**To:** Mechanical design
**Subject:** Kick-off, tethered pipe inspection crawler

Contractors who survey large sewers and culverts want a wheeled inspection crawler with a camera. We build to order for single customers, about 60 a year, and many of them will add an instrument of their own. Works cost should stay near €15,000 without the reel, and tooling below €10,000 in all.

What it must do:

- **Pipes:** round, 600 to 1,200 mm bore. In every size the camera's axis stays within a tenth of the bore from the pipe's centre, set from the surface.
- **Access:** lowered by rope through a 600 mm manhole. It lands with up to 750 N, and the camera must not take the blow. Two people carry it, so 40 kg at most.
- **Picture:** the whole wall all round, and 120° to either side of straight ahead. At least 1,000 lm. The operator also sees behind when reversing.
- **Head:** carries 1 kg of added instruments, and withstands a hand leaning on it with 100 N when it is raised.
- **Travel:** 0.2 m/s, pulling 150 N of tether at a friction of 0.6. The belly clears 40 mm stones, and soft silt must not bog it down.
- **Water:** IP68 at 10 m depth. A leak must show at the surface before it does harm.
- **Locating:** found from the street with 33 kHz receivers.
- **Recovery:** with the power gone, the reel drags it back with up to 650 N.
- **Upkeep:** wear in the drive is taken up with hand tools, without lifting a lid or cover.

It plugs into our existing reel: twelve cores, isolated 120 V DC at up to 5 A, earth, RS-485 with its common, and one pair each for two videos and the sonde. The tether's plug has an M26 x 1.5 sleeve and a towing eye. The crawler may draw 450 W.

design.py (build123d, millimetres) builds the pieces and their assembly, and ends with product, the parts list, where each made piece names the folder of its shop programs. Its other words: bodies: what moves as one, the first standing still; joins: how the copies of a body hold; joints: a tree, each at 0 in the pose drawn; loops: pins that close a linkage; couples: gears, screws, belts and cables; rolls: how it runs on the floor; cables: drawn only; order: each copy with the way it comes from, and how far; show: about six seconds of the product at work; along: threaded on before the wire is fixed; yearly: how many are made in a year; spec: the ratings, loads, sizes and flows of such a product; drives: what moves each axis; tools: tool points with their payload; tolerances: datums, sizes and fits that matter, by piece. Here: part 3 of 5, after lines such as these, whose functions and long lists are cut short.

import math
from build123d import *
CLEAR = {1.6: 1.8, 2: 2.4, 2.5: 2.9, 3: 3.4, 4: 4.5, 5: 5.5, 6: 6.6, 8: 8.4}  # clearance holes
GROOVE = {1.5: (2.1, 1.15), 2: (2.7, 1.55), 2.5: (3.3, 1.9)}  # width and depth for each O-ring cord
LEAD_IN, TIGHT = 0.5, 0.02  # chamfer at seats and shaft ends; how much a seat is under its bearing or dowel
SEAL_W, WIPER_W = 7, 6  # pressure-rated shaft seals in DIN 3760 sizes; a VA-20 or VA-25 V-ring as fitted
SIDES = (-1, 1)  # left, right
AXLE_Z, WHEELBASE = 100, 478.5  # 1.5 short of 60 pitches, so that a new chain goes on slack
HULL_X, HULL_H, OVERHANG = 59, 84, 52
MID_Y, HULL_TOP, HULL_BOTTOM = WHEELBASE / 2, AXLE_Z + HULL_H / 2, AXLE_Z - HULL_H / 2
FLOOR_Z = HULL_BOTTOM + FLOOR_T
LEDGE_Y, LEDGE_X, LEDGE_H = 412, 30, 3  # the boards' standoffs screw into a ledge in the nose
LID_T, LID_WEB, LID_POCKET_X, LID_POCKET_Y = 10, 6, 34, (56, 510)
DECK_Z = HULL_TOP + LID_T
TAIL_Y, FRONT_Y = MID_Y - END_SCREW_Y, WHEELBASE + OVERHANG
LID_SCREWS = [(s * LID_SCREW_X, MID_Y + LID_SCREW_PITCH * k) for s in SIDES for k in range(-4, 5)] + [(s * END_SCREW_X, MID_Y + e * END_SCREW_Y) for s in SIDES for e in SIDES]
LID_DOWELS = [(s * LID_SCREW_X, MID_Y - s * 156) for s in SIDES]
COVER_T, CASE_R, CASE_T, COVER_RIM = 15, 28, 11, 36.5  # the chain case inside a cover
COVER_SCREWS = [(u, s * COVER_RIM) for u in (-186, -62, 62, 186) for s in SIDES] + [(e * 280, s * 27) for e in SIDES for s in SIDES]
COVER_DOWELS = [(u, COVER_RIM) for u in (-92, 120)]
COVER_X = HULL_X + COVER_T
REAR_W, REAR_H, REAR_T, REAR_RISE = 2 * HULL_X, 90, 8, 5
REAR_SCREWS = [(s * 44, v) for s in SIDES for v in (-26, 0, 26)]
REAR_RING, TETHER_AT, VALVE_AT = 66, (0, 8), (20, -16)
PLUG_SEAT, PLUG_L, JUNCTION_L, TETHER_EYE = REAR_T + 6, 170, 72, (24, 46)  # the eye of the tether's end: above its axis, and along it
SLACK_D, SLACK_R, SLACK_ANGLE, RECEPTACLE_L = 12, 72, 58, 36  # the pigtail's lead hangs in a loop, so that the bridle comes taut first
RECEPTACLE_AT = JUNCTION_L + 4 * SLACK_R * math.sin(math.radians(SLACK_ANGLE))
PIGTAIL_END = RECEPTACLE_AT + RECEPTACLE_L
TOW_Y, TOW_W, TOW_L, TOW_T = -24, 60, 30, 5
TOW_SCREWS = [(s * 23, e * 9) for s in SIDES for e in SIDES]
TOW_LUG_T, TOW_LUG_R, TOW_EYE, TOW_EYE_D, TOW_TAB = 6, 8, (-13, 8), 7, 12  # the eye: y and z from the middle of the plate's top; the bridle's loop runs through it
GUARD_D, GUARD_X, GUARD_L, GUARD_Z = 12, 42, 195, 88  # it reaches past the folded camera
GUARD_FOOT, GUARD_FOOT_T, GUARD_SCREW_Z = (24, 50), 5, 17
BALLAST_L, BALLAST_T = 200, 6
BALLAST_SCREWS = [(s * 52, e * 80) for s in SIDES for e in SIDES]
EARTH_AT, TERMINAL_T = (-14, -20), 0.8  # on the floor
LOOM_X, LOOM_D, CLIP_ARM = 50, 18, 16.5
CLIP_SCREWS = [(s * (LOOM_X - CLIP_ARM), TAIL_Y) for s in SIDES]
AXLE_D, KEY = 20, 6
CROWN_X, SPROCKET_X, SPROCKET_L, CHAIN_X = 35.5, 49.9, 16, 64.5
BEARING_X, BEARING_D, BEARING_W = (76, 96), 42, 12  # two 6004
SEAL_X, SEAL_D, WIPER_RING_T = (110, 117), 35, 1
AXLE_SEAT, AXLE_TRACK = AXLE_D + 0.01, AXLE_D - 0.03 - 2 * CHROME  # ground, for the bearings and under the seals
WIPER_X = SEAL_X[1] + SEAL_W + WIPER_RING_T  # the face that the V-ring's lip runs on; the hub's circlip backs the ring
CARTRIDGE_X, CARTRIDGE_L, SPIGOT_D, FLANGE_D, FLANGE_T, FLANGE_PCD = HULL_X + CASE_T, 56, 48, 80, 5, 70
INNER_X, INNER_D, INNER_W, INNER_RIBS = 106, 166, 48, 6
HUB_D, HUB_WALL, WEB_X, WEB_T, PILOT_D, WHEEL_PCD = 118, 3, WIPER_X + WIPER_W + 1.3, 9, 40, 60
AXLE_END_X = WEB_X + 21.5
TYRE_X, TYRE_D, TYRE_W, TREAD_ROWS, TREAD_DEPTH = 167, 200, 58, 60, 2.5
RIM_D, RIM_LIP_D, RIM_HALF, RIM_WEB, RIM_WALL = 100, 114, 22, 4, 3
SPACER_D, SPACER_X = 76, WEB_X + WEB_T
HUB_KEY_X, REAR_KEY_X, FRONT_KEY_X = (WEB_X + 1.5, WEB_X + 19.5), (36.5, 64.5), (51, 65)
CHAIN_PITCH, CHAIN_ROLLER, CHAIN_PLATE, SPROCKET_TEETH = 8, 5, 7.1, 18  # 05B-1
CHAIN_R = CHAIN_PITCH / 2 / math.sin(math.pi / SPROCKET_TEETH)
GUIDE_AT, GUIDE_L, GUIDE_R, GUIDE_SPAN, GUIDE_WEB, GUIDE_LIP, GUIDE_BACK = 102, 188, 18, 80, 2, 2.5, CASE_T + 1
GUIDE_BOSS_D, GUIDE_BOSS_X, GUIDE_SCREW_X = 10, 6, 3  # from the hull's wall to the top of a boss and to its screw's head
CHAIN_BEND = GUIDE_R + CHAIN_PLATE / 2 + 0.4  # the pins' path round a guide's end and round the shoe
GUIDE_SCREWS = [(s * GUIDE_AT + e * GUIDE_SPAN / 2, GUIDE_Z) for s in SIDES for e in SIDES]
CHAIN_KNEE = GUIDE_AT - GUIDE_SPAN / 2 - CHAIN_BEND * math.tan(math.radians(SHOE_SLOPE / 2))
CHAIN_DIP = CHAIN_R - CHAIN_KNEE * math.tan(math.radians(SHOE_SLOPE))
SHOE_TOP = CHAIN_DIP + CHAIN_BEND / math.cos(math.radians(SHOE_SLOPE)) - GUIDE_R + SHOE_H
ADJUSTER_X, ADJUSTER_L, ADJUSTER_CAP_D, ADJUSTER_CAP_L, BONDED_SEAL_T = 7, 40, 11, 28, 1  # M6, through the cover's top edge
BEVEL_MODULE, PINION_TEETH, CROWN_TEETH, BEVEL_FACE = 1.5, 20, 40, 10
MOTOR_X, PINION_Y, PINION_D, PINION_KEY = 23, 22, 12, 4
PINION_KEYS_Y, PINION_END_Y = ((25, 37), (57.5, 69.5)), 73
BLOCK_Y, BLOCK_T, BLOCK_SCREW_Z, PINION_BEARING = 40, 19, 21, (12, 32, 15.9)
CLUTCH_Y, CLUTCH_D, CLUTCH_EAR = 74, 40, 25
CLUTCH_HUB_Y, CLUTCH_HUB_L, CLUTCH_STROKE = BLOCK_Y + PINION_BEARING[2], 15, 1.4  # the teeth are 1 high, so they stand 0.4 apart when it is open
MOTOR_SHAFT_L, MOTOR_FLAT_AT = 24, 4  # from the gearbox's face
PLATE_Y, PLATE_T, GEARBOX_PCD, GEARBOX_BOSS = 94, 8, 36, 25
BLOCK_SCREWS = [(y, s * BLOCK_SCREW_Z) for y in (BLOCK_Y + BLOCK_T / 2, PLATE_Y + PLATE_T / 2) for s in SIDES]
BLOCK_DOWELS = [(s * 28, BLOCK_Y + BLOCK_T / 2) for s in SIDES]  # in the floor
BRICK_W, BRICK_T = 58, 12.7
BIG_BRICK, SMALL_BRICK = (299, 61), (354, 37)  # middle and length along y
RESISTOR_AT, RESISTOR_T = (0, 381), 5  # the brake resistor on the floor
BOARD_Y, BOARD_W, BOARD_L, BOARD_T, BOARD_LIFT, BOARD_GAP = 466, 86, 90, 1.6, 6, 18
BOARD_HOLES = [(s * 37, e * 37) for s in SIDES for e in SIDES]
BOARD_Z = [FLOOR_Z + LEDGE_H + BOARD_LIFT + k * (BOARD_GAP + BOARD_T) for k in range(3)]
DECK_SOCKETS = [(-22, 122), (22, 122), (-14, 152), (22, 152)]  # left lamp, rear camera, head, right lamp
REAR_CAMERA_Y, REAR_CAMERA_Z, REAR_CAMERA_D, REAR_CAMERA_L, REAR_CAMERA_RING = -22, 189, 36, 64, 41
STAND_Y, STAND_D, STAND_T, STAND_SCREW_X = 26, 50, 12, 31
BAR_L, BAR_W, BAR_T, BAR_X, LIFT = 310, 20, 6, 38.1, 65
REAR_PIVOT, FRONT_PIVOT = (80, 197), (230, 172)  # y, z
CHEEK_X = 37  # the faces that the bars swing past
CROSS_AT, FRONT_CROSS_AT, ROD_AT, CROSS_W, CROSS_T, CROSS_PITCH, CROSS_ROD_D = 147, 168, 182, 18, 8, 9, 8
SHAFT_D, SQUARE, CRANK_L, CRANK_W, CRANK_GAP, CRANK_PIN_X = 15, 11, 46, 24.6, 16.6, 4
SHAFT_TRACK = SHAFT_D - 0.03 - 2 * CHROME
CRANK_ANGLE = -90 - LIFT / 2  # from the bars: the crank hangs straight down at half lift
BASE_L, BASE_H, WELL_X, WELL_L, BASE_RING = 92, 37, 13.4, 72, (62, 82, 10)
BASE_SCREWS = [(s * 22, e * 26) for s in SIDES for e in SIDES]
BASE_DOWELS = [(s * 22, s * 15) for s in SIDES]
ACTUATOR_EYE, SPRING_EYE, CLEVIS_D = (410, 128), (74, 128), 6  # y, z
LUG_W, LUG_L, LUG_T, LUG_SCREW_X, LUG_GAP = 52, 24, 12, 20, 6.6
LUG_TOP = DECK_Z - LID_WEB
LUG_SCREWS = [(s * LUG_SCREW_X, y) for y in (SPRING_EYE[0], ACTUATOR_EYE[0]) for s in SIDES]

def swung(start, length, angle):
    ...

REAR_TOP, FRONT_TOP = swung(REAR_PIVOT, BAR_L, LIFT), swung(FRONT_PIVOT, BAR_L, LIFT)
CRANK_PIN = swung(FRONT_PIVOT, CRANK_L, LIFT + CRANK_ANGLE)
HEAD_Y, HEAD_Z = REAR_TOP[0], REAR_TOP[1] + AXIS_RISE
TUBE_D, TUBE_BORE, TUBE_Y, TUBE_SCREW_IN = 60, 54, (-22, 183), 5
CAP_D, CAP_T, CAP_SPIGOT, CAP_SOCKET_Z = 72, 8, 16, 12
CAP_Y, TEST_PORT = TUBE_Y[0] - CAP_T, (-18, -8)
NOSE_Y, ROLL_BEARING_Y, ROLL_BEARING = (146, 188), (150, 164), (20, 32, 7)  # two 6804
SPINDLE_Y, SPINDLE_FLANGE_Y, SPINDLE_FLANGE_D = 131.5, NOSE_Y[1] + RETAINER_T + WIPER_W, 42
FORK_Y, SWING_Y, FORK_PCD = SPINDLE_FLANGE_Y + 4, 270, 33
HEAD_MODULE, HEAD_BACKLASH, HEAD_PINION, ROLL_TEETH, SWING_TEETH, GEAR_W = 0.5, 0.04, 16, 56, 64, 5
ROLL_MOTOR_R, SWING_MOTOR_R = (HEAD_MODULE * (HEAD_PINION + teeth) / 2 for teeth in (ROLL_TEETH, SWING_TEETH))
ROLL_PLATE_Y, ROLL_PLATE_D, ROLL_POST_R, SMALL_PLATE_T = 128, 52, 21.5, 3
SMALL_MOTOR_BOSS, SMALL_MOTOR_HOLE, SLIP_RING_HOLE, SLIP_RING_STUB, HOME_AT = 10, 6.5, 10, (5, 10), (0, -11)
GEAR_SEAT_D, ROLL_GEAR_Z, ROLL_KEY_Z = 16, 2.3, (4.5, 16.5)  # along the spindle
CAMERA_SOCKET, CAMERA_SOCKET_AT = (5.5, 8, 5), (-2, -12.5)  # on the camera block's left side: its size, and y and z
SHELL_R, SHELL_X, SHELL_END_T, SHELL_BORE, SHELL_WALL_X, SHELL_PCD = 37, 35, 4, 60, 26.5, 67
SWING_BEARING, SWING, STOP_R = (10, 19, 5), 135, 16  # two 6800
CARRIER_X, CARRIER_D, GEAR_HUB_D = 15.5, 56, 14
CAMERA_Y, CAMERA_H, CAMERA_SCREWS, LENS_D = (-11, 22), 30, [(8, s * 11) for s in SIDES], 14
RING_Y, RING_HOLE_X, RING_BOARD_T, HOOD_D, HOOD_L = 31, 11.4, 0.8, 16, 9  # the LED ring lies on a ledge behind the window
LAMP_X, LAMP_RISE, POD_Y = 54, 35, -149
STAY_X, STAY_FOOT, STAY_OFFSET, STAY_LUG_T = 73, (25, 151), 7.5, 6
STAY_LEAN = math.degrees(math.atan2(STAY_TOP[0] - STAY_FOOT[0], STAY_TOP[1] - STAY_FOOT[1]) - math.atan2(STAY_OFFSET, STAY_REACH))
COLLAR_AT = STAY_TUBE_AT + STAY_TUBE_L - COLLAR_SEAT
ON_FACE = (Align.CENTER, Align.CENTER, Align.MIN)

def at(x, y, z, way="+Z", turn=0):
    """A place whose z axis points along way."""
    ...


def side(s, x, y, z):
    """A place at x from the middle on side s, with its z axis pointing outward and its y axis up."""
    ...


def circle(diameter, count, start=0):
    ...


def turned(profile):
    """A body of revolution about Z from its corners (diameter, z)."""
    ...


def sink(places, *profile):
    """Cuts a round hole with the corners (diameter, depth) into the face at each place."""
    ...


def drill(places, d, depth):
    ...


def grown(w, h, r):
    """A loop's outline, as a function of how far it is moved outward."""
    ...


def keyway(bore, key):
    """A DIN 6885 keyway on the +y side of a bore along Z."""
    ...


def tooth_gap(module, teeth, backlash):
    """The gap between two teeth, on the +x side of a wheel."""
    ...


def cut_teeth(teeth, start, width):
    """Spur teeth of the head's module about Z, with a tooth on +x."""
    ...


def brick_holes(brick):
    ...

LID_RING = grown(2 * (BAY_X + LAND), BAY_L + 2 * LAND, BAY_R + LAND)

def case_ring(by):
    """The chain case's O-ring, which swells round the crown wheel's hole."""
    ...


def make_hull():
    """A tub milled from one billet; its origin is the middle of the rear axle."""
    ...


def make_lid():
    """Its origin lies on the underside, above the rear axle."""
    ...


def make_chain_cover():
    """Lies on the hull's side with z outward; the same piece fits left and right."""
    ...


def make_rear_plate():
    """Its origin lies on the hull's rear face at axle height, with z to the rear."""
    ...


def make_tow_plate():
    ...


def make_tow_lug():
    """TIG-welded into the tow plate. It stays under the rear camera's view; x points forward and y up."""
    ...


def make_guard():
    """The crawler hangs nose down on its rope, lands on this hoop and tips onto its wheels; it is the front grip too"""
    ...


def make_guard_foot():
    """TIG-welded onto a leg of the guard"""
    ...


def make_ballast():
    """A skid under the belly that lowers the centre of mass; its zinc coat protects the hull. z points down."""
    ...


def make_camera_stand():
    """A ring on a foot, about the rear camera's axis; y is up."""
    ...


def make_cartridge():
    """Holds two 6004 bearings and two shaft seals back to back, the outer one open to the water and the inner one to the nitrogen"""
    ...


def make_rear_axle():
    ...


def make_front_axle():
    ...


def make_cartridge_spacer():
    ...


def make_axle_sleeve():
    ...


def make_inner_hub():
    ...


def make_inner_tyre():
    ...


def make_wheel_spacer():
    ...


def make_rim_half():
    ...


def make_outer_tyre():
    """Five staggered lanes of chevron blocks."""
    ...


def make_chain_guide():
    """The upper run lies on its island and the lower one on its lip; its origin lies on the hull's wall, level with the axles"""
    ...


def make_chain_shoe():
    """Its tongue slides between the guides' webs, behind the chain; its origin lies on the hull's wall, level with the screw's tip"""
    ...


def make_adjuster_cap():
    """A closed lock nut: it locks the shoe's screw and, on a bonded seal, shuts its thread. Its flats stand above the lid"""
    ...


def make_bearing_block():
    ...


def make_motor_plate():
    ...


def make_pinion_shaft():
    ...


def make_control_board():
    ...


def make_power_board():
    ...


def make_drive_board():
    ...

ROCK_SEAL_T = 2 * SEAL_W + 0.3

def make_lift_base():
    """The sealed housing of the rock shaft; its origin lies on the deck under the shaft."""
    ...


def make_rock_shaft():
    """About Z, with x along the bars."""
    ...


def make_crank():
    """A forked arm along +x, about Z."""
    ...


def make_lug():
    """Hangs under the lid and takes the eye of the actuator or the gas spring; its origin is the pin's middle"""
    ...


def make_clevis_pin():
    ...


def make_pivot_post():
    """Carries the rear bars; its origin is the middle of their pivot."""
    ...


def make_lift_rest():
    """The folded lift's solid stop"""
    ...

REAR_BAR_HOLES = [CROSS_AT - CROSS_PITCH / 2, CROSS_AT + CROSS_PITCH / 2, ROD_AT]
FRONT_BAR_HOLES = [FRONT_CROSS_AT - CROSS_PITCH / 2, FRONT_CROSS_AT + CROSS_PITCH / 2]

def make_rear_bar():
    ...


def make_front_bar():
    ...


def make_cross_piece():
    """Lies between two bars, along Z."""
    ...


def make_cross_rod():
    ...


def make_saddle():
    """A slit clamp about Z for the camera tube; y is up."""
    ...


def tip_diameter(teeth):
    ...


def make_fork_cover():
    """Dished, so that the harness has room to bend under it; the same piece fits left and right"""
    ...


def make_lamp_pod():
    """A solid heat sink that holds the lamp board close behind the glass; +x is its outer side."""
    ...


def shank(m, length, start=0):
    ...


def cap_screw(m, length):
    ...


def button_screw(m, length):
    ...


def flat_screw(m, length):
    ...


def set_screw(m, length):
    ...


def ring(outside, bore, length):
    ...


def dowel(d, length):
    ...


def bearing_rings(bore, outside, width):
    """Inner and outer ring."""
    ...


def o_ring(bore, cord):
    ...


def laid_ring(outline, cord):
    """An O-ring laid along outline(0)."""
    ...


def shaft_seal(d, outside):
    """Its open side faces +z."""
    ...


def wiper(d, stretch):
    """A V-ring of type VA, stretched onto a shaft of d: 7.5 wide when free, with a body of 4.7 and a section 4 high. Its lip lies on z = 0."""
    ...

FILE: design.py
def shaft_circlip(groove, thickness, width, lug, lug_width, gap, hole):
    """DIN 471, sprung into its groove."""
    inner, across = groove / 2, (gap + lug_width) / 2
    with BuildPart() as clip:
        with BuildSketch() as flat:
            with Locations((0, 0.2 * width)):
                Circle(inner + 0.8 * width)
            with Locations(*[(s * across, -0.6 * inner) for s in SIDES]):
                Rectangle(lug_width, inner + lug, align=(Align.CENTER, Align.MAX))
            Circle(inner + lug, mode=Mode.INTERSECT)
            Circle(inner, mode=Mode.SUBTRACT)
            Rectangle(gap, inner + 2 * lug, align=(Align.CENTER, Align.MAX), mode=Mode.SUBTRACT)
            fillet(flat.vertices(), 0.15 * width)
            with Locations(*[(s * across, -math.sqrt((inner + lug - hole) ** 2 - across**2)) for s in SIDES]):
                Circle(hole / 2, mode=Mode.SUBTRACT)
        extrude(amount=thickness)
    return clip.part


def bore_circlip(groove, thickness, width, lug, gap, hole):
    """DIN 472, sprung into its groove."""
    outer, reach, across = groove / 2, groove / 2 - lug + hole, gap / 2 + hole
    turn = math.asin(across / reach)
    with BuildPart() as clip:
        with BuildSketch() as flat:
            Circle(outer + width)
            with Locations((0, -0.2 * width)):
                Circle(outer - 0.8 * width, mode=Mode.SUBTRACT)
            with Locations(Rot(0, 0, math.degrees(turn)) * Pos(-gap / 4, -outer)):
                Rectangle(2 * hole + gap / 2, 2 * lug)
            mirror(about=Plane.YZ)
            Circle(outer, mode=Mode.INTERSECT)
            Rectangle(gap, 2 * outer, align=(Align.CENTER, Align.MAX), mode=Mode.SUBTRACT)
            fillet(flat.vertices(), 0.2 * width)
            with Locations(*[(s * across, -reach * math.cos(turn)) for s in SIDES]):
                Circle(hole / 2, mode=Mode.SUBTRACT)
        extrude(amount=thickness)
    return clip.part


def make_e_clip():
    with BuildPart() as clip:
        add(ring(11, 5, 0.7))
        Box(4.1, 11, 2, align=(Align.CENTER, Align.MAX, Align.CENTER), mode=Mode.SUBTRACT)
    return clip.part


def parallel_key(key, span):
    """Lies in keyseat(*span)."""
    with BuildPart() as part:
        with BuildSketch(Plane.XZ):
            SlotOverall(span[1] - span[0], key, rotation=90)
        extrude(amount=-key)
    return part.part


def flanged_bush(bore, outside, length, flange):
    """The flange stands on z = 0."""
    with BuildPart() as bush:
        add(turned([(bore, 1 - length), (outside - 1.6 * math.tan(math.radians(30)), 1 - length), (outside, 1.8 - length), (outside, 0), (flange, 0), (flange, 1),
                    (bore + 0.6, 1), (bore, 0.7)]))
        fillet(bush.edges().group_by(Axis.Z)[-1].sort_by(SortBy.RADIUS)[-1], 0.2)
    return bush.part


def hexagon(across, start, length):
    with BuildSketch(Plane.XY.offset(start)) as flats:
        RegularPolygon(across / 2, 6, major_radius=False)
    extrude(flats.sketch, amount=length)


def standoff(length):
    """M3, male below and female above."""
    with BuildPart() as post:
        hexagon(5.5, 0, length)
        add(turned([*shank(3, 6), (0, 0)]))
        drill([at(0, 0, length)], 3, min(7, length - 1))
    return post.part


def make_chain():
    """A closed loop round both sprockets, along the guides and under the shoe; its origin is midway between the sprockets."""
    run, wrap, lip, ramp = round(WHEELBASE / CHAIN_PITCH), SPROCKET_TEETH // 2, GUIDE_LIP - CASE_R + CHAIN_PLATE / 2 + 0.15, GUIDE_AT + GUIDE_L / 2
    upper = FilletPolyline((-MID_Y, CHAIN_R), (-CHAIN_KNEE, CHAIN_R), (0, CHAIN_DIP), (CHAIN_KNEE, CHAIN_R), (MID_Y, CHAIN_R), radius=CHAIN_BEND).wire()
    lower = Polyline((MID_Y, -CHAIN_R), (ramp, lip), (-ramp, lip), (-MID_Y, -CHAIN_R)).wire()
    end = [Vector(swung((MID_Y, 0), CHAIN_R, 90 - 180 * k / wrap)) for k in range(wrap)]
    pins = [*[upper @ (k / run) for k in range(run)], *end, *[lower @ (k / run) for k in range(run)], *[-pin for pin in end]]
    links = list(zip(pins, pins[1:] + pins[:1]))
    with BuildPart() as chain:
        with BuildSketch(Plane.XY.offset(-1.5)):
            with Locations(*pins):
                Circle(CHAIN_ROLLER / 2)
        extrude(amount=3)
        for plates, inside in ((links[::2], 1.5), (links[1::2], 2.4)):
            with BuildSketch(Plane.XY.offset(inside), Plane.XY.offset(-inside - 0.9)):
                for p, q in plates:
                    SlotCenterPoint((p + q) / 2, q, CHAIN_PLATE)
            extrude(amount=0.9)
    return chain.part


def make_sprocket():
    """The hub points to -z; a tooth gap and the keyway lie on +y."""
    width, room = 2.8, CHAIN_ROLLER / 2 + 0.05
    with BuildPart() as sprocket:
        with BuildSketch():
            Circle(CHAIN_R + 1.8)
            with PolarLocations(CHAIN_R, SPROCKET_TEETH, 90):
                Circle(room, mode=Mode.SUBTRACT)
                Polygon((-0.9, -2.39), (2.5, -3.7), (2.5, 3.7), (-0.9, 2.39), align=None, mode=Mode.SUBTRACT)
        extrude(amount=width / 2, both=True)
        with Locations((0, 0, width / 2 - SPROCKET_L)):
            Cylinder(15, SPROCKET_L, align=ON_FACE)
        drill([at(0, 0, width / 2)], AXLE_D, SPROCKET_L)
        keyway(AXLE_D, KEY)
    return sprocket.part


def bevel_gear(teeth, mate, bore, key, front, back, hub, phase):
    """Straight teeth that point at the apex, the origin; phase turns the first gap from +x, in pitches."""
    cone = math.atan2(teeth, mate)
    heel, out = Vector(teeth, 0, mate) * BEVEL_MODULE / 2, Vector(math.cos(cone), 0, -math.sin(cone))
    toe = 1 - BEVEL_FACE / heel.length
    rim = [(heel - out * 3) * toe, (heel + out * BEVEL_MODULE) * toe, heel + out * BEVEL_MODULE, heel - out * 4]
    plane = Plane(origin=heel - out * heel.X / math.cos(cone), x_dir=out, z_dir=heel)
    gap = (plane * tooth_gap(BEVEL_MODULE, teeth / math.cos(cone), 0.08)).face().outer_wire()
    cutter = Solid.make_loft([gap.transform_geometry(Matrix([[k, 0, 0, 0], [0, k, 0, 0], [0, 0, k, 0]])) for k in (toe - 0.08, 1.05)], ruled=True)
    with BuildPart() as gear:
        add(turned([(bore, front), (2 * rim[0].X, front), *[(2 * p.X, p.Z) for p in rim[1:]], (hub, rim[-1].Z), (hub, back), (bore + 2 * LEAD_IN, back), (bore, back - LEAD_IN)]))
        with PolarLocations(0, teeth, phase * 360 / teeth):
            add(cutter, mode=Mode.SUBTRACT)
        keyway(bore, key)
    return gear.part


def make_crown_wheel():
    return bevel_gear(CROWN_TEETH, PINION_TEETH, AXLE_D, KEY, CROWN_X - MOTOR_X, SPROCKET_X - MOTOR_X, 30, 0)


def make_bevel_pinion():
    return bevel_gear(PINION_TEETH, CROWN_TEETH, PINION_D, PINION_KEY, PINION_Y, BLOCK_Y, 18, 0.5)


def make_drive_motor():
    """Gearbox, motor and encoder; the face is at z = 0 and the shaft points to +z."""
    with BuildPart() as motor:
        add(turned([(12.2, 2.5), (GEARBOX_BOSS, 2.5), (GEARBOX_BOSS, 0), (42, 0), (42, -69), (40, -70), (35, -70), (35, -141), (33, -141), (33, -159), (31, -160), (0, -160), (0, -10), (12.2, -10)]))
        drill([at(x, y, 0) for x, y in circle(GEARBOX_PCD, 4, 45)], 4, 8)
        with Locations((0, 8, -162)):
            Box(16, 6, 4)
    return motor.part


def make_drive_motor_shaft():
    with BuildPart() as shaft:
        add(turned([(0, -9.5), (12, -9.5), (12, MOTOR_SHAFT_L - 0.5), (11, MOTOR_SHAFT_L), (0, MOTOR_SHAFT_L)]))
        with Locations((0, 7, MOTOR_FLAT_AT)):
            Box(12, 4, MOTOR_SHAFT_L, align=ON_FACE, mode=Mode.SUBTRACT)
        drill([at(0, 0, MOTOR_SHAFT_L)], 4, 10)  # M4, DIN 332 D
    return shaft.part


def make_clutch_coil():
    """Its flange lies on z = 0, and the teeth lie towards +z."""
    with BuildPart() as coil:
        with BuildSketch():
            SlotCenterToCenter(2 * CLUTCH_EAR, 8, rotation=90)
        extrude(amount=3)
        Cylinder(CLUTCH_D / 2, 14, align=ON_FACE)
        drill([at(0, 0, 14)], 20.4, 14)
        drill([at(0, s * CLUTCH_EAR, 3) for s in SIDES], CLEAR[3], 3)
    return coil.part


CLUTCH_TEETH_Z, CLUTCH_TEETH, ARMATURE_T, ROTOR_SEAT = PLATE_Y - CLUTCH_Y, 12, 9, MOTOR_SHAFT_L + 0.1


def clutch_teeth(turn):
    with BuildSketch(Plane.XY.offset(CLUTCH_TEETH_Z - 0.5)) as teeth:
        with PolarLocations(CLUTCH_D / 2 - 2, CLUTCH_TEETH, turn * 360 / CLUTCH_TEETH):
            Rectangle(3, 4.2)
    extrude(teeth.sketch, amount=1)


def make_clutch_rotor():
    """The motor's half, with a flatted bore. A screw and washer in its recess hold it against the end of the shaft's flat."""
    back, recess, face = MOTOR_FLAT_AT - PLATE_T, ROTOR_SEAT - PLATE_T, CLUTCH_TEETH_Z - 0.5
    with BuildPart() as rotor:
        add(turned([(12, back), (20, back), (20, 14.5), (CLUTCH_D, 14.5), (CLUTCH_D, face), (17, face), (17, recess), (12, recess)]))
        with Locations((0, 6, back)):
            Box(12, 2, recess - back, align=ON_FACE)
        clutch_teeth(0)
    return rotor.part


def clutch_spline(play):
    """Six splines 21 x 25 x 5, ISO 14."""
    with BuildSketch() as spline:
        with PolarLocations(10, 6, 90):
            Rectangle(8, 5 + play)
        Circle(12.5 + play / 2, mode=Mode.INTERSECT)
        Circle(10.5 + play / 2)
    return spline.sketch


def make_clutch_hub():
    """Keyed on the pinion shaft, between the bearing's inner ring and the circlip. The armature slides on its splines, and its springs draw that back to its flange."""
    end, flange = PLATE_Y - CLUTCH_HUB_Y, CLUTCH_TEETH_Z + 0.5 + ARMATURE_T + CLUTCH_STROKE
    with BuildPart() as hub:
        add(turned([(0, flange), (CLUTCH_D, flange), (CLUTCH_D, flange + 3), (18, flange + 3), (18, end), (0, end)]))
        extrude(Plane.XY.offset(flange) * clutch_spline(0), amount=end - CLUTCH_HUB_L - flange, dir=(0, 0, 1))
        drill([at(0, 0, end)], PINION_D, CLUTCH_HUB_L)
        with Locations((0, -4, 0)):
            Box(PINION_KEY, 7.6, end, align=ON_FACE, mode=Mode.SUBTRACT)
    return hub.part


def make_clutch_armature():
    face = CLUTCH_TEETH_Z + 0.5
    with BuildPart() as armature:
        with BuildSketch(Plane.XY.offset(face)):
            Circle(CLUTCH_D / 2)
            add(clutch_spline(0.08), mode=Mode.SUBTRACT)
        extrude(amount=ARMATURE_T)
        clutch_teeth(0.5)
    return armature.part


def make_brake_resistor():
    """Its origin lies under its screw; the leads point to +y."""
    with BuildPart() as resistor:
        with Locations((0, 5, 0)):
            Box(16, 21, RESISTOR_T, align=ON_FACE)
        with Locations(*[(s * 5, 17, RESISTOR_T / 2) for s in SIDES]):
            Box(1.5, 6, 0.8)
        drill([at(0, 0, RESISTOR_T)], 3.6, RESISTOR_T)
    return resistor.part

def converter(brick):
    with BuildPart() as block:
        with BuildSketch():
            RectangleRounded(BRICK_W, brick[1], 2)
        extrude(amount=BRICK_T)
        with Locations(*[(s * 24, 0, BRICK_T) for s in SIDES]):
            Box(7, 15, 5, align=ON_FACE)  # terminals
        drill([at(x, y, BRICK_T) for x, y in brick_holes((0, brick[1]))], CLEAR[3], BRICK_T)
    return block.part


ACTUATOR_L, SPRING_L = math.dist(ACTUATOR_EYE, CRANK_PIN), math.dist(SPRING_EYE, CRANK_PIN)
GAS_L, GAS_STROKE, GAS_ROD, GAS_TUBE, GAS_BODY, GAS_EYE, GAS_END = 185, 60, 6, 15, 90, 12, 16


def make_actuator():
    with BuildPart() as case:
        with BuildSketch(Plane.YZ):
            Circle(7)
            Rectangle(11, 14, align=(Align.CENTER, Align.MIN))
            Circle(CLEVIS_D / 2 + 0.02, mode=Mode.SUBTRACT)
        extrude(amount=3, both=True)
        with BuildSketch(Plane.XY.offset(14)):
            with Locations((0, -14.5)):
                SlotCenterToCenter(29, 30, rotation=90)
        extrude(amount=24)
        with Locations((0, 0, 38)):
            Cylinder(12, 94, align=ON_FACE)
            with Locations((0, -29)):
                Cylinder(13.5, 58, align=ON_FACE)
        drill([at(0, 0, 132)], 16.1, 88)
    return case.part


def make_actuator_rod():
    """Its origin is the middle of its clevis, which screws 3 mm in or out behind a lock nut."""
    with BuildPart() as rod:
        add(turned([(0, -108), (16, -108), (16, -19), (8, -19), (8, -12), (16, -12), (16, 4), (11, 7.5), (0, 7.5)]))
        hexagon(13, -19, 4)
        Box(6.4, 20, 18, mode=Mode.SUBTRACT)
        drill([at(8, 0, 0, "+X")], CLEVIS_D + 0.04, 16)
    return rod.part


def gas_spring_eye(x, way):
    with BuildPart() as eye:
        with Locations((x, 0, 0)):
            Cylinder(GAS_EYE / 2, GAS_ROD)
            with Locations((way * (GAS_END - 3) / 2, 0, 0)):
                Box(GAS_END - 3, 0.8 * GAS_EYE, GAS_ROD)
            with Locations(at(way * (GAS_END - 1.5), 0, 0, "+X")):
                Cylinder(0.45 * GAS_EYE, 3)
            Cylinder(CLEVIS_D / 2 + 0.05, GAS_ROD, mode=Mode.SUBTRACT)
    return eye.part


def make_gas_spring():
    """Along x, from the tube's eye."""
    with BuildPart() as tube:
        with Locations(at(GAS_END, 0, 0, "+X")):
            Cylinder(GAS_TUBE / 2, GAS_BODY, align=ON_FACE)
        fillet(tube.faces().sort_by(Axis.X)[0].edges(), 0.2 * GAS_TUBE)
        fillet(tube.faces().sort_by(Axis.X)[-1].edges(), 0.1 * GAS_TUBE)
        with Locations(at(GAS_END + GAS_BODY - 0.6 * GAS_TUBE, 0, 0, "+X")):
            Torus(GAS_TUBE / 2 + 0.6, 1.2, mode=Mode.SUBTRACT)
        drill([at(GAS_END + GAS_BODY, 0, 0, "+X")], GAS_ROD + 0.2, GAS_BODY - 6)
        add(gas_spring_eye(0, 1))
    return tube.part


def make_gas_spring_rod():
    """Fully out."""
    with BuildPart() as rod:
        with Locations(at(GAS_L - GAS_END, 0, 0, "-X")):
            Cylinder(GAS_ROD / 2, GAS_L - 2 * GAS_END - 8 - GAS_STROKE, align=ON_FACE)
        add(gas_spring_eye(GAS_L, -1))
    return rod.part


def make_small_motor():
    with BuildPart() as motor:
        add(turned([(3.1, 1), (SMALL_MOTOR_BOSS - 0.03, 1), (SMALL_MOTOR_BOSS - 0.03, 0), (16, 0), (16, -35), (15, -35), (15, -40), (0, -40), (0, -5), (3.1, -5)]))
        drill([at(s * SMALL_MOTOR_HOLE, 0, 0) for s in SIDES], 1.6, 4)
    return motor.part


def make_small_pinion():
    with BuildPart() as pinion:
        add(turned([(0, -4.5), (3, -4.5), (3, 5), (tip_diameter(HEAD_PINION), 5), (tip_diameter(HEAD_PINION), 10.6), (0, 10.6)]))
        cut_teeth(HEAD_PINION, 5, 5.6)
    return pinion.part


def make_slip_ring():
    with BuildPart() as stator:
        with BuildSketch():
            SlotCenterToCenter(2 * SLIP_RING_HOLE, 7)
        extrude(amount=-2)
        add(turned([(0, -20), (12.5, -20), (12.5, 0), (0, 0)]))
        drill([at(0, 0, 0)], 8.1, 6)
        drill([at(s * SLIP_RING_HOLE, 0, 0) for s in SIDES], CLEAR[2.5], 2)
    return stator.part


def make_slip_ring_rotor():
    d, length = SLIP_RING_STUB
    return turned([(0, -5.8), (7.96, -5.8), (7.96, 0), (d, 0), (d, length), (0, length)])


def make_home_switch():
    """Its lock nut lies against z = 0, and it looks along +z."""
    with BuildPart() as switch:
        add(turned([(0, -18), (5, -18), (5, SMALL_PLATE_T + 1), (0, SMALL_PLATE_T + 1)]))
        hexagon(7, -2.5, 2.5)
    return switch.part


def make_camera_block():
    """Its origin lies on the swing axis."""
    with BuildPart() as camera:
        with Locations((0, sum(CAMERA_Y) / 2, 0)):
            Box(2 * CARRIER_X, CAMERA_Y[1] - CAMERA_Y[0], CAMERA_H)
        with Locations(at(0, CAMERA_Y[1], 0, "+Y")):
            add(turned([(0, 0), (LENS_D, 0), (LENS_D, 6), (11, 6), (10, 5), (0, 5.5)]))
        with Locations((-CARRIER_X, *CAMERA_SOCKET_AT)):
            Box(*CAMERA_SOCKET, align=(Align.MAX, Align.CENTER, Align.CENTER))
        drill([side(1, CARRIER_X, y, z) for y, z in CAMERA_SCREWS], 2, 4.5)
    return camera.part


def disc(d, thickness):
    return turned([(0, 0), (d, 0), (d, thickness), (0, thickness)])


def make_panel_socket():
    with BuildPart() as socket:
        add(turned([(0, -12), (10, -12), (10, -8), (16, -8), (16, 0), (20, 0), (20, 1.5), (0, 1.5)]))
        hexagon(18, 1.5, 3.5)
        drill([at(0, 0, 5)], 12, 9)
    return socket.part


def make_cable_plug():
    """Seats on a panel socket's face."""
    return turned([(0, -8), (12, -8), (12, 0), (15, 0), (15, 9), (13, 9), (13, 10), (14.5, 10), (14.5, 22), (10, 26), (9, 33), (0, 33)])


def make_gland():
    with BuildPart() as gland:
        add(turned([(0, -6), (12, -6), (12, 13), (11, 17), (8, 19), (0, 19)]))
        hexagon(14, 0, 3)
        hexagon(14, 6, 7)
        drill([at(0, 0, 19)], 4.6, 25)
    return gland.part


def make_sonde():
    with BuildPart() as sonde:
        add(turned([(0, -24), (12, -24), (12, 6), (7, 9), (7, 14), (0, 14)]))
        hexagon(17, 0, 4)
    return sonde.part


def make_bulkhead_connector():
    with BuildPart() as connector:
        add(turned([(0, -18), (14, -18), (14, -12), (20, -12), (20, 0), (26, 0), (26, 18), (0, 18)]))
        hexagon(28, 0, 5)
        drill([at(0, 0, 18)], 18, 10)
    return connector.part


def make_tether_plug():
    """A threaded sleeve, a moulded body and a ribbed bend relief."""
    ribs = [(d - 0.02 * k * 9, 70 + 9 * k + z) for k in range(11) for d, z in ((28, 0), (33, 2), (33, 5), (28, 7))]
    return turned([(0, 2.2), (17.8, 2.2), (17.8, 12), (26, 12), (26, 0), (33, 0), (35, 1), (35, 22), (31, 22), (31, 25), (34, 25), (34, 66), *ribs, (22, PLUG_L), (0, PLUG_L)])


def make_tether_junction():
    """Moulded onto the two looms and the plug's lead, which bends in its relief; a slack lead goes on to the receptacle that the tether's own plug screws onto"""
    back, face = JUNCTION_L - 6, RECEPTACLE_L - 6
    with BuildPart() as junction:
        add(turned([(0, 0), (16, 0), (16, 10), (36, 20), (40, 24), (40, back - 4), (36, back), (16, JUNCTION_L), (0, JUNCTION_L)]))
        with BuildLine(Plane.YZ) as slack:
            down = CenterArc((-SLACK_R, JUNCTION_L), SLACK_R, 0, SLACK_ANGLE)
            up = CenterArc((-SLACK_R, RECEPTACLE_AT), SLACK_R, -SLACK_ANGLE, SLACK_ANGLE)
            RadiusArc(down @ 1, up @ 0, SLACK_R)
        with BuildSketch(Plane.XY.offset(JUNCTION_L)):
            Circle(SLACK_D / 2)
        sweep(path=slack.wire())
        with Locations((0, 0, RECEPTACLE_AT)):
            add(turned([(0, 0), (16, 0), (33, 14), (33, face), (26, face), (26, face + 18), (18, face + 18), (18, face + 8), (0, face + 8)]))
    return junction.part


def make_tether_end():
    """The plug of the tether from the reel. The bridle is shackled to its eye, which is anchored to the tether's strength member, so no contact takes the pull"""
    with BuildPart() as plug:
        add(make_tether_plug())
        with BuildSketch(Plane.YZ):
            with Locations(TETHER_EYE):
                Circle(8)
                Rectangle(12, 16, align=(Align.MAX, Align.CENTER))
                Circle(TOW_EYE_D / 2, mode=Mode.SUBTRACT)
        extrude(amount=TOW_LUG_T / 2, both=True)
    return plug.part


def make_head_valve():
    with BuildPart() as valve:
        add(turned([(0, -5), (5, -5), (5, 0), (7.7, 0), (7.7, 6), (9, 6), (9, 13), (7, 14.5), (0, 14.5)]))
        hexagon(8, 0, 4)
    return valve.part


def make_fill_valve():
    with BuildPart() as valve:
        add(turned([(0, -7), (10, -7), (10, 0), (7.7, 0), (7.7, 7), (10, 7), (10, 17), (8, 19), (0, 19)]))
        hexagon(12, 0, 4)
    return valve.part


def make_rear_camera():
    """Looks along -z."""
    d = REAR_CAMERA_D
    return turned([(0, 2), (20, 2), (22, 0), (d, 0), (d, REAR_CAMERA_L - 6), (d - 8, REAR_CAMERA_L - 4), (10, REAR_CAMERA_L - 4), (9, REAR_CAMERA_L), (0, REAR_CAMERA_L)])


def make_rear_camera_ring():
    d = REAR_CAMERA_RING
    with BuildPart() as bezel:
        add(turned([(0, -2), (15, -2), (17, -3), (d - 3, -3), (d, -1.5), (d, 8), (REAR_CAMERA_D, 8), (REAR_CAMERA_D, 0), (0, 0)]))
        sink([at(x, y, -3, "-Z") for x, y in circle(27, 10)], (5.5, 0), (3.5, 1.5))  # its lamps
    return bezel.part


def make_earth_terminal():
    """The barrel points to +y."""
    with BuildPart() as terminal:
        with BuildSketch():
            Circle(4)
            Rectangle(4, 13, align=(Align.CENTER, Align.MIN))
            Circle(2.15, mode=Mode.SUBTRACT)
        extrude(amount=TERMINAL_T)
        with Locations(at(0, 7, 2, "+Y")):
            Cylinder(1.7, 6, align=ON_FACE)
    return terminal.part


LOOM_Z = DECK_Z + LOOM_D / 2 + 2


def make_p_clip():
    """The loom runs along y; the screw lies at +x."""
    outside = LOOM_Z - DECK_Z
    with BuildPart() as clip:
        with BuildSketch(Plane.XZ):
            with Locations((0, outside)):
                Circle(outside)
            Rectangle(CLIP_ARM + 5.5, 2, align=Align.MIN)
            with Locations((0, outside)):
                Circle(LOOM_D / 2, mode=Mode.SUBTRACT)
        extrude(amount=6, both=True)
        drill([at(CLIP_ARM, 0, 2)], CLEAR[4], 2)
    return clip.part


# ======== Assembly

def wheels(x):
    """Rear left, rear right, front left, front right."""
    return [side(s, x, y, AXLE_Z) for y in (0, WHEELBASE) for s in SIDES]


def keys(places, key, shaft, span):
    return [place * Pos(0, shaft / 2 - {4: 2.5, 6: 3.5}[key], sum(span) / 2) for place in places]


def along_bar(pivot, x):
    """x along a lift bar, z to the right."""
    return Location(Plane(origin=(x, *pivot), x_dir=(0, *swung((0, 0), 1, LIFT)), z_dir=(1, 0, 0)))


def bar_screws(pivot, spots):
    return [side(s, BAR_X + BAR_T, *swung(pivot, spot, LIFT)) for s in SIDES for spot in spots]


def strut(foot):
    """z from foot to the crank's pin."""
    return Pos(0, *foot) * Rot(math.degrees(math.atan2(foot[0] - CRANK_PIN[0], CRANK_PIN[1] - foot[1])), 0, 0)


if __name__ == "__main__":
    walls = [side(s, HULL_X, MID_Y, AXLE_Z) for s in SIDES]
    adjusters = [at(s * (HULL_X + ADJUSTER_X), MID_Y, AXLE_Z, turn=90) for s in SIDES]
    tail = at(0, -OVERHANG, AXLE_Z, "-Y")
    belly = at(0, MID_Y, HULL_BOTTOM, "-Z")
    guard_feet = [at(s * GUARD_X, FRONT_Y, GUARD_Z, "+Y") for s in SIDES]
    pinions = [at(s * MOTOR_X, 0, AXLE_Z, "+Y") for s in SIDES]
    motors = [at(s * MOTOR_X, PLATE_Y + PLATE_T, AXLE_Z, "-Y") for s in SIDES]
    base = Pos(0, FRONT_PIVOT[0], DECK_Z)
    crank = along_bar(FRONT_PIVOT, 0) * Rot(0, 0, CRANK_ANGLE)
    clevises = [at(-CRANK_W / 2, *eye_at, "+X") for eye_at in (SPRING_EYE, ACTUATOR_EYE, CRANK_PIN)]
    pivots = [(s, pivot) for pivot in (REAR_PIVOT, REAR_TOP, FRONT_TOP) for s in SIDES]
    head = Pos(0, HEAD_Y, HEAD_Z)
    tube, cap, nose, retainer = (head * at(0, y, 0, "+Y") for y in (TUBE_Y[0], CAP_Y, *NOSE_Y))
    roll_plate, spindle, roll_gear = (head * at(0, y, 0, "+Y") for y in (ROLL_PLATE_Y, SPINDLE_Y, SPINDLE_Y + ROLL_GEAR_Z))
    swing = head * Pos(0, SWING_Y, 0)
    carrier, window = swing * side(1, CARRIER_X, 0, 0), swing * at(0, SHELL_R, 0, "+Y")
    led_ring = swing * at(0, RING_Y, 0, "+Y", turn=90)
    small_motors = [roll_plate * Pos(0, ROLL_MOTOR_R), carrier * at(-SWING_MOTOR_R, 0, 0, turn=90)]
    sockets = [at(x, y, DECK_Z) for x, y in DECK_SOCKETS] + [cap * at(0, s * CAP_SOCKET_Z, 0, "-Z") for s in SIDES]
    pods = [head * at(s * LAMP_X, POD_Y, LAMP_RISE, "+Y", turn=90 - 90 * s) for s in SIDES]
    stays = [Pos(s * STAY_X, *STAY_FOOT) * Rot(-STAY_LEAN, 0, 0) for s in SIDES]
    collars = [stay * at(0, 0, COLLAR_AT, turn=90 + 90 * s) for s, stay in zip(SIDES, stays)]

    cover, cartridge, axle_sleeve, hub, inner_tyre = make_chain_cover(), make_cartridge(), make_axle_sleeve(), make_inner_hub(), make_inner_tyre()
    rear_axle, front_axle, spacer, rim, outer_tyre = make_rear_axle(), make_front_axle(), make_wheel_spacer(), make_rim_half(), make_outer_tyre()
    shoe, chain, sprocket, crown, pinion, pinion_shaft = make_chain_shoe(), make_chain(), make_sprocket(), make_crown_wheel(), make_bevel_pinion(), make_pinion_shaft()
    lug, rear_bar, front_bar, cross_piece, saddle = make_lug(), make_rear_bar(), make_front_bar(), make_cross_piece(), make_saddle()
    fork_cover, guide, pod, small_pinion = make_fork_cover(), make_chain_guide(), make_lamp_pod(), make_small_pinion()
    axle_bearing, pinion_bearing = bearing_rings(AXLE_D, BEARING_D, BEARING_W), bearing_rings(*PINION_BEARING)
    roll_bearing, swing_bearing = bearing_rings(*ROLL_BEARING), bearing_rings(*SWING_BEARING)
    m4x10, m4x12, m4x16, m3x6, m3x8, m5x25 = cap_screw(4, 10), cap_screw(4, 12), cap_screw(4, 16), cap_screw(3, 6), cap_screw(3, 8), cap_screw(5, 25)
    m4x20_button, m3x8_button, m25x6_button, m6x40, pin_5x12 = button_screw(4, 20), button_screw(3, 8), button_screw(2.5, 6), cap_screw(6, 40), dowel(5, 12)

    assembly = Compound(children=[
        Pos(0, 0, AXLE_Z) * make_hull(),  # Hull-1
        Pos(0, 0, HULL_TOP) * make_lid(),  # Lid-1
        Pos(0, MID_Y, HULL_TOP - GROOVE[2.5][1] / 2) * laid_ring(LID_RING, 2.5),  # Lid O-ring-1
        *[at(x, y, DECK_Z) * m4x20_button for x, y in LID_SCREWS],  # Lid screw
        *[at(x, y, HULL_TOP - 8) * pin_5x12 for x, y in LID_DOWELS],  # Lid dowel
        *[wall * cover for wall in walls],  # Chain cover
        *[wall * Pos(0, 0, GROOVE[2.5][1] / 2) * laid_ring(case_ring, 2.5) for wall in walls],  # Cover O-ring
        *[wall * Pos(u, v, COVER_T - 6) * m4x16 for wall in walls for u, v in COVER_SCREWS],  # Cover screw
        *[wall * Pos(u, v, -6) * pin_5x12 for wall in walls for u, v in COVER_DOWELS],  # Cover dowel
        tail * make_rear_plate(),  # Rear plate-1
        tail * Pos(0, 0, GROOVE[2.5][1] / 2) * o_ring(REAR_RING, 2.5),  # Rear O-ring-1
        *[tail * Pos(x, y, REAR_T) * button_screw(5, 16) for x, y in REAR_SCREWS],  # Rear screw
        tail * Pos(*TETHER_AT, REAR_T) * make_bulkhead_connector(),  # Bulkhead connector-1
        tail * Pos(*TETHER_AT, PLUG_SEAT) * make_tether_plug(),  # Tether plug-1
        tail * Pos(*TETHER_AT, PLUG_SEAT + PLUG_L) * make_tether_junction(),  # Tether junction-1
        tail * Pos(*TETHER_AT, PLUG_SEAT + PLUG_L + PIGTAIL_END) * make_tether_end(),  # Tether end-1
        tail * Pos(*VALVE_AT, REAR_T) * make_fill_valve(),  # Fill valve-1
        Pos(0, TOW_Y, DECK_Z) * make_tow_plate(),  # Tow plate-1
        side(1, -TOW_LUG_T / 2, TOW_Y, DECK_Z + TOW_T) * make_tow_lug(),  # Tow lug-1
        *[at(x, TOW_Y + y, DECK_Z + TOW_T) * button_screw(4, 10) for x, y in TOW_SCREWS],  # Tow screw
        Pos(0, FRONT_Y, GUARD_Z) * make_guard(),  # Guard-1
        *[place * make_guard_foot() for place in guard_feet],  # Guard foot
        *[place * Pos(0, e * GUARD_SCREW_Z, GUARD_FOOT_T) * cap_screw(5, 16) for place in guard_feet for e in SIDES],  # Guard screw
        *[at(s * LOOM_X, TAIL_Y, DECK_Z, turn=90 + 90 * s) * make_p_clip() for s in SIDES],  # Loom clip
        *[at(x, y, DECK_Z + 2) * m4x20_button for x, y in CLIP_SCREWS],  # Clip screw
        Pos(*EARTH_AT, FLOOR_Z) * ring(8, 4.3, 0.5),  # Earth washer-1
        Pos(*EARTH_AT, FLOOR_Z + 0.5) * make_earth_terminal(),  # Earth terminal-1
        Pos(*EARTH_AT, FLOOR_Z + 0.5 + TERMINAL_T) * cap_screw(4, 6),  # Earth screw-1
        belly * make_ballast(),  # Ballast-1
        *[belly * Pos(x, y, BALLAST_T) * flat_screw(5, 16) for x, y in BALLAST_SCREWS],  # Ballast screw
        at(0, STAND_Y, REAR_CAMERA_Z, "-Y") * make_camera_stand(),  # Camera stand-1
        *[at(s * STAND_SCREW_X, STAND_Y, DECK_Z + 5) * m4x10 for s in SIDES],  # Stand screw
        at(0, STAND_Y, REAR_CAMERA_Z + REAR_CAMERA_D / 2 + 6) * set_screw(4, 6),  # Stand set screw-1
        at(0, REAR_CAMERA_Y, REAR_CAMERA_Z, "+Y") * make_rear_camera(),  # Rear camera-1
        at(0, REAR_CAMERA_Y, REAR_CAMERA_Z, "+Y") * make_rear_camera_ring(),  # Rear camera ring-1

        *[place * cartridge for place in wheels(CARTRIDGE_X)],  # Cartridge
        *[place * o_ring(SPIGOT_D + 6, 2) for place in wheels(COVER_X - GROOVE[2][1] / 2)],  # Cartridge O-ring
        *[place * Pos(spot) * m4x12 for place in wheels(COVER_X + FLANGE_T) for spot in circle(FLANGE_PCD, 4)],  # Cartridge screw
        *[place * rear_axle for place in wheels(AXLE_END_X)[:2]],  # Rear axle
        *[place * front_axle for place in wheels(AXLE_END_X)[2:]],  # Front axle
        *[place * axle_bearing[0] for x in BEARING_X for place in wheels(x)],  # Axle bearing inner ring
        *[place * axle_bearing[1] for x in BEARING_X for place in wheels(x)],  # Axle bearing outer ring
        *[place * make_cartridge_spacer() for place in wheels(BEARING_X[0] + BEARING_W)],  # Cartridge spacer
        *[place * bore_circlip(44.5, 1.75, 4.1, 5.9, 7.1, 2.5) for place in wheels(BEARING_X[0] - 1.8)],  # Cartridge circlip
        *[place * Rot(turn, 0, 0) * shaft_seal(AXLE_TRACK, SEAL_D) for x, turn in ((SEAL_X[0] + SEAL_W, 180), (SEAL_X[1], 0)) for place in wheels(x)],  # Axle seal
        *[place * ring(SEAL_D - 0.05, 25, WIPER_RING_T) for place in wheels(SEAL_X[1] + SEAL_W)],  # Wiper ring
        *[place * wiper(AXLE_D, 0.6) for place in wheels(WIPER_X)],  # Grit wiper
        *[place * axle_sleeve for place in wheels(SPROCKET_X + SPROCKET_L)],  # Axle sleeve
        *[place * sprocket for place in wheels(CHAIN_X)],  # Sprocket
        *[place * parallel_key(KEY, REAR_KEY_X) for place in keys(wheels(0)[:2], KEY, AXLE_D, REAR_KEY_X)],  # Rear key
        *[place * parallel_key(KEY, FRONT_KEY_X) for place in keys(wheels(0)[2:], KEY, AXLE_D, FRONT_KEY_X)],  # Front key
        *[place * parallel_key(KEY, HUB_KEY_X) for place in keys(wheels(0), KEY, AXLE_D, HUB_KEY_X)],  # Hub key
        *[place * shaft_circlip(19, 1.2, 2.6, 4, 4, 3.6, 2) for place in wheels(CROWN_X - 1.25)[:2] + wheels(SPROCKET_X - 1.25)[2:] + wheels(WEB_X - 1.25)],  # Axle circlip
        *[place * hub for place in wheels(INNER_X)],  # Inner hub
        *[place * inner_tyre for place in wheels(INNER_X)],  # Inner tyre
        *[place * ring(24, 8.4, 2) for place in wheels(AXLE_END_X)],  # Hub washer
        *[place * cap_screw(8, 16) for place in wheels(AXLE_END_X + 2)],  # Hub bolt
        *[place * spacer for place in wheels(SPACER_X)],  # Wheel spacer
        *[place * Rot(turn, 0, 0) * rim for turn in (180, 0) for place in wheels(TYRE_X)],  # Rim half
        *[place * outer_tyre for place in wheels(TYRE_X)],  # Outer tyre
        *[place * Pos(spot) * m6x40 for place in wheels(TYRE_X + RIM_WEB) for spot in circle(WHEEL_PCD, 4, 45)],  # Wheel bolt

        *[wall * Pos(0, 0, CHAIN_X - HULL_X) * chain for wall in walls],  # Chain
        *[wall * Pos(e * GUIDE_AT, 0) * guide for wall in walls for e in SIDES],  # Chain guide
        *[wall * at(u, v, GUIDE_SCREW_X, "-Z") * button_screw(4, 8) for wall in walls for u, v in GUIDE_SCREWS],  # Guide screw
        *[wall * Pos(0, SHOE_TOP) * shoe for wall in walls],  # Chain shoe
        *[place * Pos(0, 0, SHOE_TOP + ADJUSTER_L) * set_screw(6, ADJUSTER_L) for place in adjusters],  # Shoe screw
        *[place * Pos(0, 0, HULL_H / 2) * ring(ADJUSTER_CAP_D, 6.7, BONDED_SEAL_T) for place in adjusters],  # Adjuster seal
        *[place * Pos(0, 0, HULL_H / 2 + BONDED_SEAL_T) * make_adjuster_cap() for place in adjusters],  # Adjuster cap
        *[place * crown for place in wheels(MOTOR_X)[:2]],  # Crown wheel
        *[place * pinion for place in pinions],  # Bevel pinion
        *[place * Pos(0, 0, PINION_Y) * pinion_shaft for place in pinions],  # Pinion shaft
        *[place * parallel_key(PINION_KEY, span) for span in PINION_KEYS_Y for place in keys(pinions, PINION_KEY, PINION_D, span)],  # Pinion key
        *[place * Pos(0, 0, BLOCK_Y) * pinion_bearing[0] for place in pinions],  # Pinion bearing inner ring
        *[place * Pos(0, 0, BLOCK_Y) * pinion_bearing[1] for place in pinions],  # Pinion bearing outer ring
        *[place * Pos(0, 0, CLUTCH_HUB_Y + CLUTCH_HUB_L + 0.05) * shaft_circlip(11.5, 1, 1.8, 3.3, 3.4, 3.3, 1.7) for place in pinions],  # Pinion circlip
        at(0, BLOCK_Y + BLOCK_T, AXLE_Z, "-Y") * make_bearing_block(),  # Bearing block-1
        *[at(x, y, FLOOR_Z - 5) * pin_5x12 for x, y in BLOCK_DOWELS],  # Block dowel
        at(0, BLOCK_Y, AXLE_Z, "-Y") * ring(20, 5.3, 1.2),  # Retainer washer-1
        at(0, BLOCK_Y - 1.2, AXLE_Z, "-Y") * cap_screw(5, 10),  # Retainer screw-1
        at(0, PLATE_Y + PLATE_T, AXLE_Z, "-Y") * make_motor_plate(),  # Motor plate-1
        *[side(s, HULL_X - 4.5, y, AXLE_Z + z) * m4x16 for s in SIDES for y, z in BLOCK_SCREWS],  # Block screw
        *[place * make_drive_motor() for place in motors],  # Drive motor
        *[place * make_drive_motor_shaft() for place in motors],  # Drive motor shaft
        *[place * Pos(x, y, PLATE_T - 4.2) * m4x10 for place in motors for x, y in circle(GEARBOX_PCD, 4, 45)],  # Motor screw
        *[place * Pos(0, 0, PLATE_T) * make_clutch_coil() for place in motors],  # Clutch coil
        *[place * Pos(0, 0, PLATE_T) * make_clutch_rotor() for place in motors],  # Clutch rotor
        *[place * Pos(0, 0, ROTOR_SEAT) * ring(16, 4.3, 1) for place in motors],  # Rotor washer
        *[place * Pos(0, 0, ROTOR_SEAT + 1) * button_screw(4, 8) for place in motors],  # Rotor screw
        *[place * Pos(0, 0, PLATE_T) * make_clutch_armature() for place in motors],  # Clutch armature
        *[place * Pos(0, 0, PLATE_T) * make_clutch_hub() for place in motors],  # Clutch hub
        *[place * Pos(0, s * CLUTCH_EAR, PLATE_T + 3) * cap_screw(3, 10) for place in motors for s in SIDES],  # Clutch screw

        Pos(0, BIG_BRICK[0], FLOOR_Z) * converter(BIG_BRICK),  # Converter 48 V-1
        Pos(0, SMALL_BRICK[0], FLOOR_Z) * converter(SMALL_BRICK),  # Converter 12 V-1
        *[at(x, y, FLOOR_Z + BRICK_T) * cap_screw(3, 18) for x, y in brick_holes(BIG_BRICK) + brick_holes(SMALL_BRICK)],  # Converter screw
        Pos(*RESISTOR_AT, FLOOR_Z) * make_brake_resistor(),  # Brake resistor-1
        Pos(*RESISTOR_AT, FLOOR_Z + RESISTOR_T) * cap_screw(3, 10),  # Resistor screw-1

        *[Pos(x, BOARD_Y + y, FLOOR_Z + LEDGE_H) * standoff(BOARD_LIFT) for x, y in BOARD_HOLES],  # Board foot
        Pos(0, BOARD_Y, BOARD_Z[0]) * make_power_board(),  # Power board-1
        Pos(0, BOARD_Y, BOARD_Z[1]) * make_drive_board(),  # Drive board-1
        Pos(0, BOARD_Y, BOARD_Z[2]) * make_control_board(),  # Control board-1
        *[Pos(x, BOARD_Y + y, z + BOARD_T) * standoff(BOARD_GAP) for z in BOARD_Z[:2] for x, y in BOARD_HOLES],  # Board standoff
        *[Pos(x, BOARD_Y + y, BOARD_Z[2] + BOARD_T) * m3x6 for x, y in BOARD_HOLES],  # Board screw
        *[place * make_panel_socket() for place in sockets],  # Panel socket
        *[place * Pos(0, 0, 5) * make_cable_plug() for place in sockets],  # Cable plug

        base * make_lift_base(),  # Lift base-1
        base * Pos(0, 0, GROOVE[2][1] / 2) * laid_ring(grown(*BASE_RING), 2),  # Base O-ring-1
        *[base * at(x, y, -LID_WEB, "-Z") * cap_screw(5, 16) for x, y in BASE_SCREWS],  # Base screw
        *[base * Pos(x, y, -LID_WEB) * pin_5x12 for x, y in BASE_DOWELS],  # Base dowel
        *[side(s, WELL_X, *FRONT_PIVOT) * Rot(180, 0, 0) * flanged_bush(SHAFT_D, 17, 9, 23) for s in SIDES],  # Rock shaft bush
        *[side(s, CHEEK_X - ROCK_SEAL_T + SEAL_W, *FRONT_PIVOT) * Rot(turn, 0, 0) * shaft_seal(SHAFT_TRACK, 26) for turn in (180, 0) for s in SIDES],  # Shaft seal
        *[side(s, CHEEK_X, *FRONT_PIVOT) * ring(30, SHAFT_D, 1) for s in SIDES],  # Shaft scraper
        along_bar(FRONT_PIVOT, 0) * make_rock_shaft(),  # Rock shaft-1
        crank * make_crank(),  # Crank-1
        *[crank * at(-12, 0, s * CRANK_PIN_X, "+X") * dowel(5, 24) for s in SIDES],  # Crank pin
        *[Pos(0, *eye_at) * lug for eye_at in (SPRING_EYE, ACTUATOR_EYE)],  # Lug
        *[at(x, y, LUG_TOP - LUG_T, "-Z") * m5x25 for x, y in LUG_SCREWS],  # Lug screw
        *[Pos(x, y, DECK_Z - GROOVE[2][1] / 2) * o_ring(7, 2) for x, y in LUG_SCREWS],  # Lug O-ring
        *[place * make_clevis_pin() for place in clevises],  # Clevis pin
        *[place * Pos(0, 0, CRANK_W + 0.12) * make_e_clip() for place in clevises],  # E-clip
        strut(ACTUATOR_EYE) * make_actuator(),  # Actuator-1
        strut(ACTUATOR_EYE) * Pos(0, 0, ACTUATOR_L) * make_actuator_rod(),  # Actuator rod-1
        strut(SPRING_EYE) * Rot(0, -90, 0) * make_gas_spring(),  # Lift gas spring-1
        strut(SPRING_EYE) * at(0, 0, SPRING_L - GAS_L, "-X") * make_gas_spring_rod(),  # Lift gas spring rod-1
        Pos(0, *REAR_PIVOT) * make_pivot_post(),  # Pivot post-1
        Pos(0, ACTUATOR_EYE[0], DECK_Z) * make_lift_rest(),  # Lift rest-1
        *[along_bar(REAR_PIVOT, x) * rear_bar for x in (-BAR_X - BAR_T, BAR_X)],  # Rear bar
        *[along_bar(FRONT_PIVOT, x) * front_bar for x in (-BAR_X - BAR_T, BAR_X)],  # Front bar
        *[along_bar(pivot, 0) * Pos(spot, 0) * cross_piece for pivot, spot in ((REAR_PIVOT, CROSS_AT), (FRONT_PIVOT, FRONT_CROSS_AT))],  # Cross piece
        along_bar(REAR_PIVOT, 0) * Pos(ROD_AT, 0) * make_cross_rod(),  # Cross rod-1
        *[place * button_screw(4, 16) for place in bar_screws(REAR_PIVOT, REAR_BAR_HOLES) + bar_screws(FRONT_PIVOT, FRONT_BAR_HOLES)],  # Bar screw
        *[side(s, BAR_X + BAR_T, *FRONT_PIVOT) * ring(18, 6.4, 1.6) for s in SIDES],  # Shaft washer
        *[side(s, BAR_X + BAR_T + 1.6, *FRONT_PIVOT) * cap_screw(6, 12) for s in SIDES],  # Shaft screw
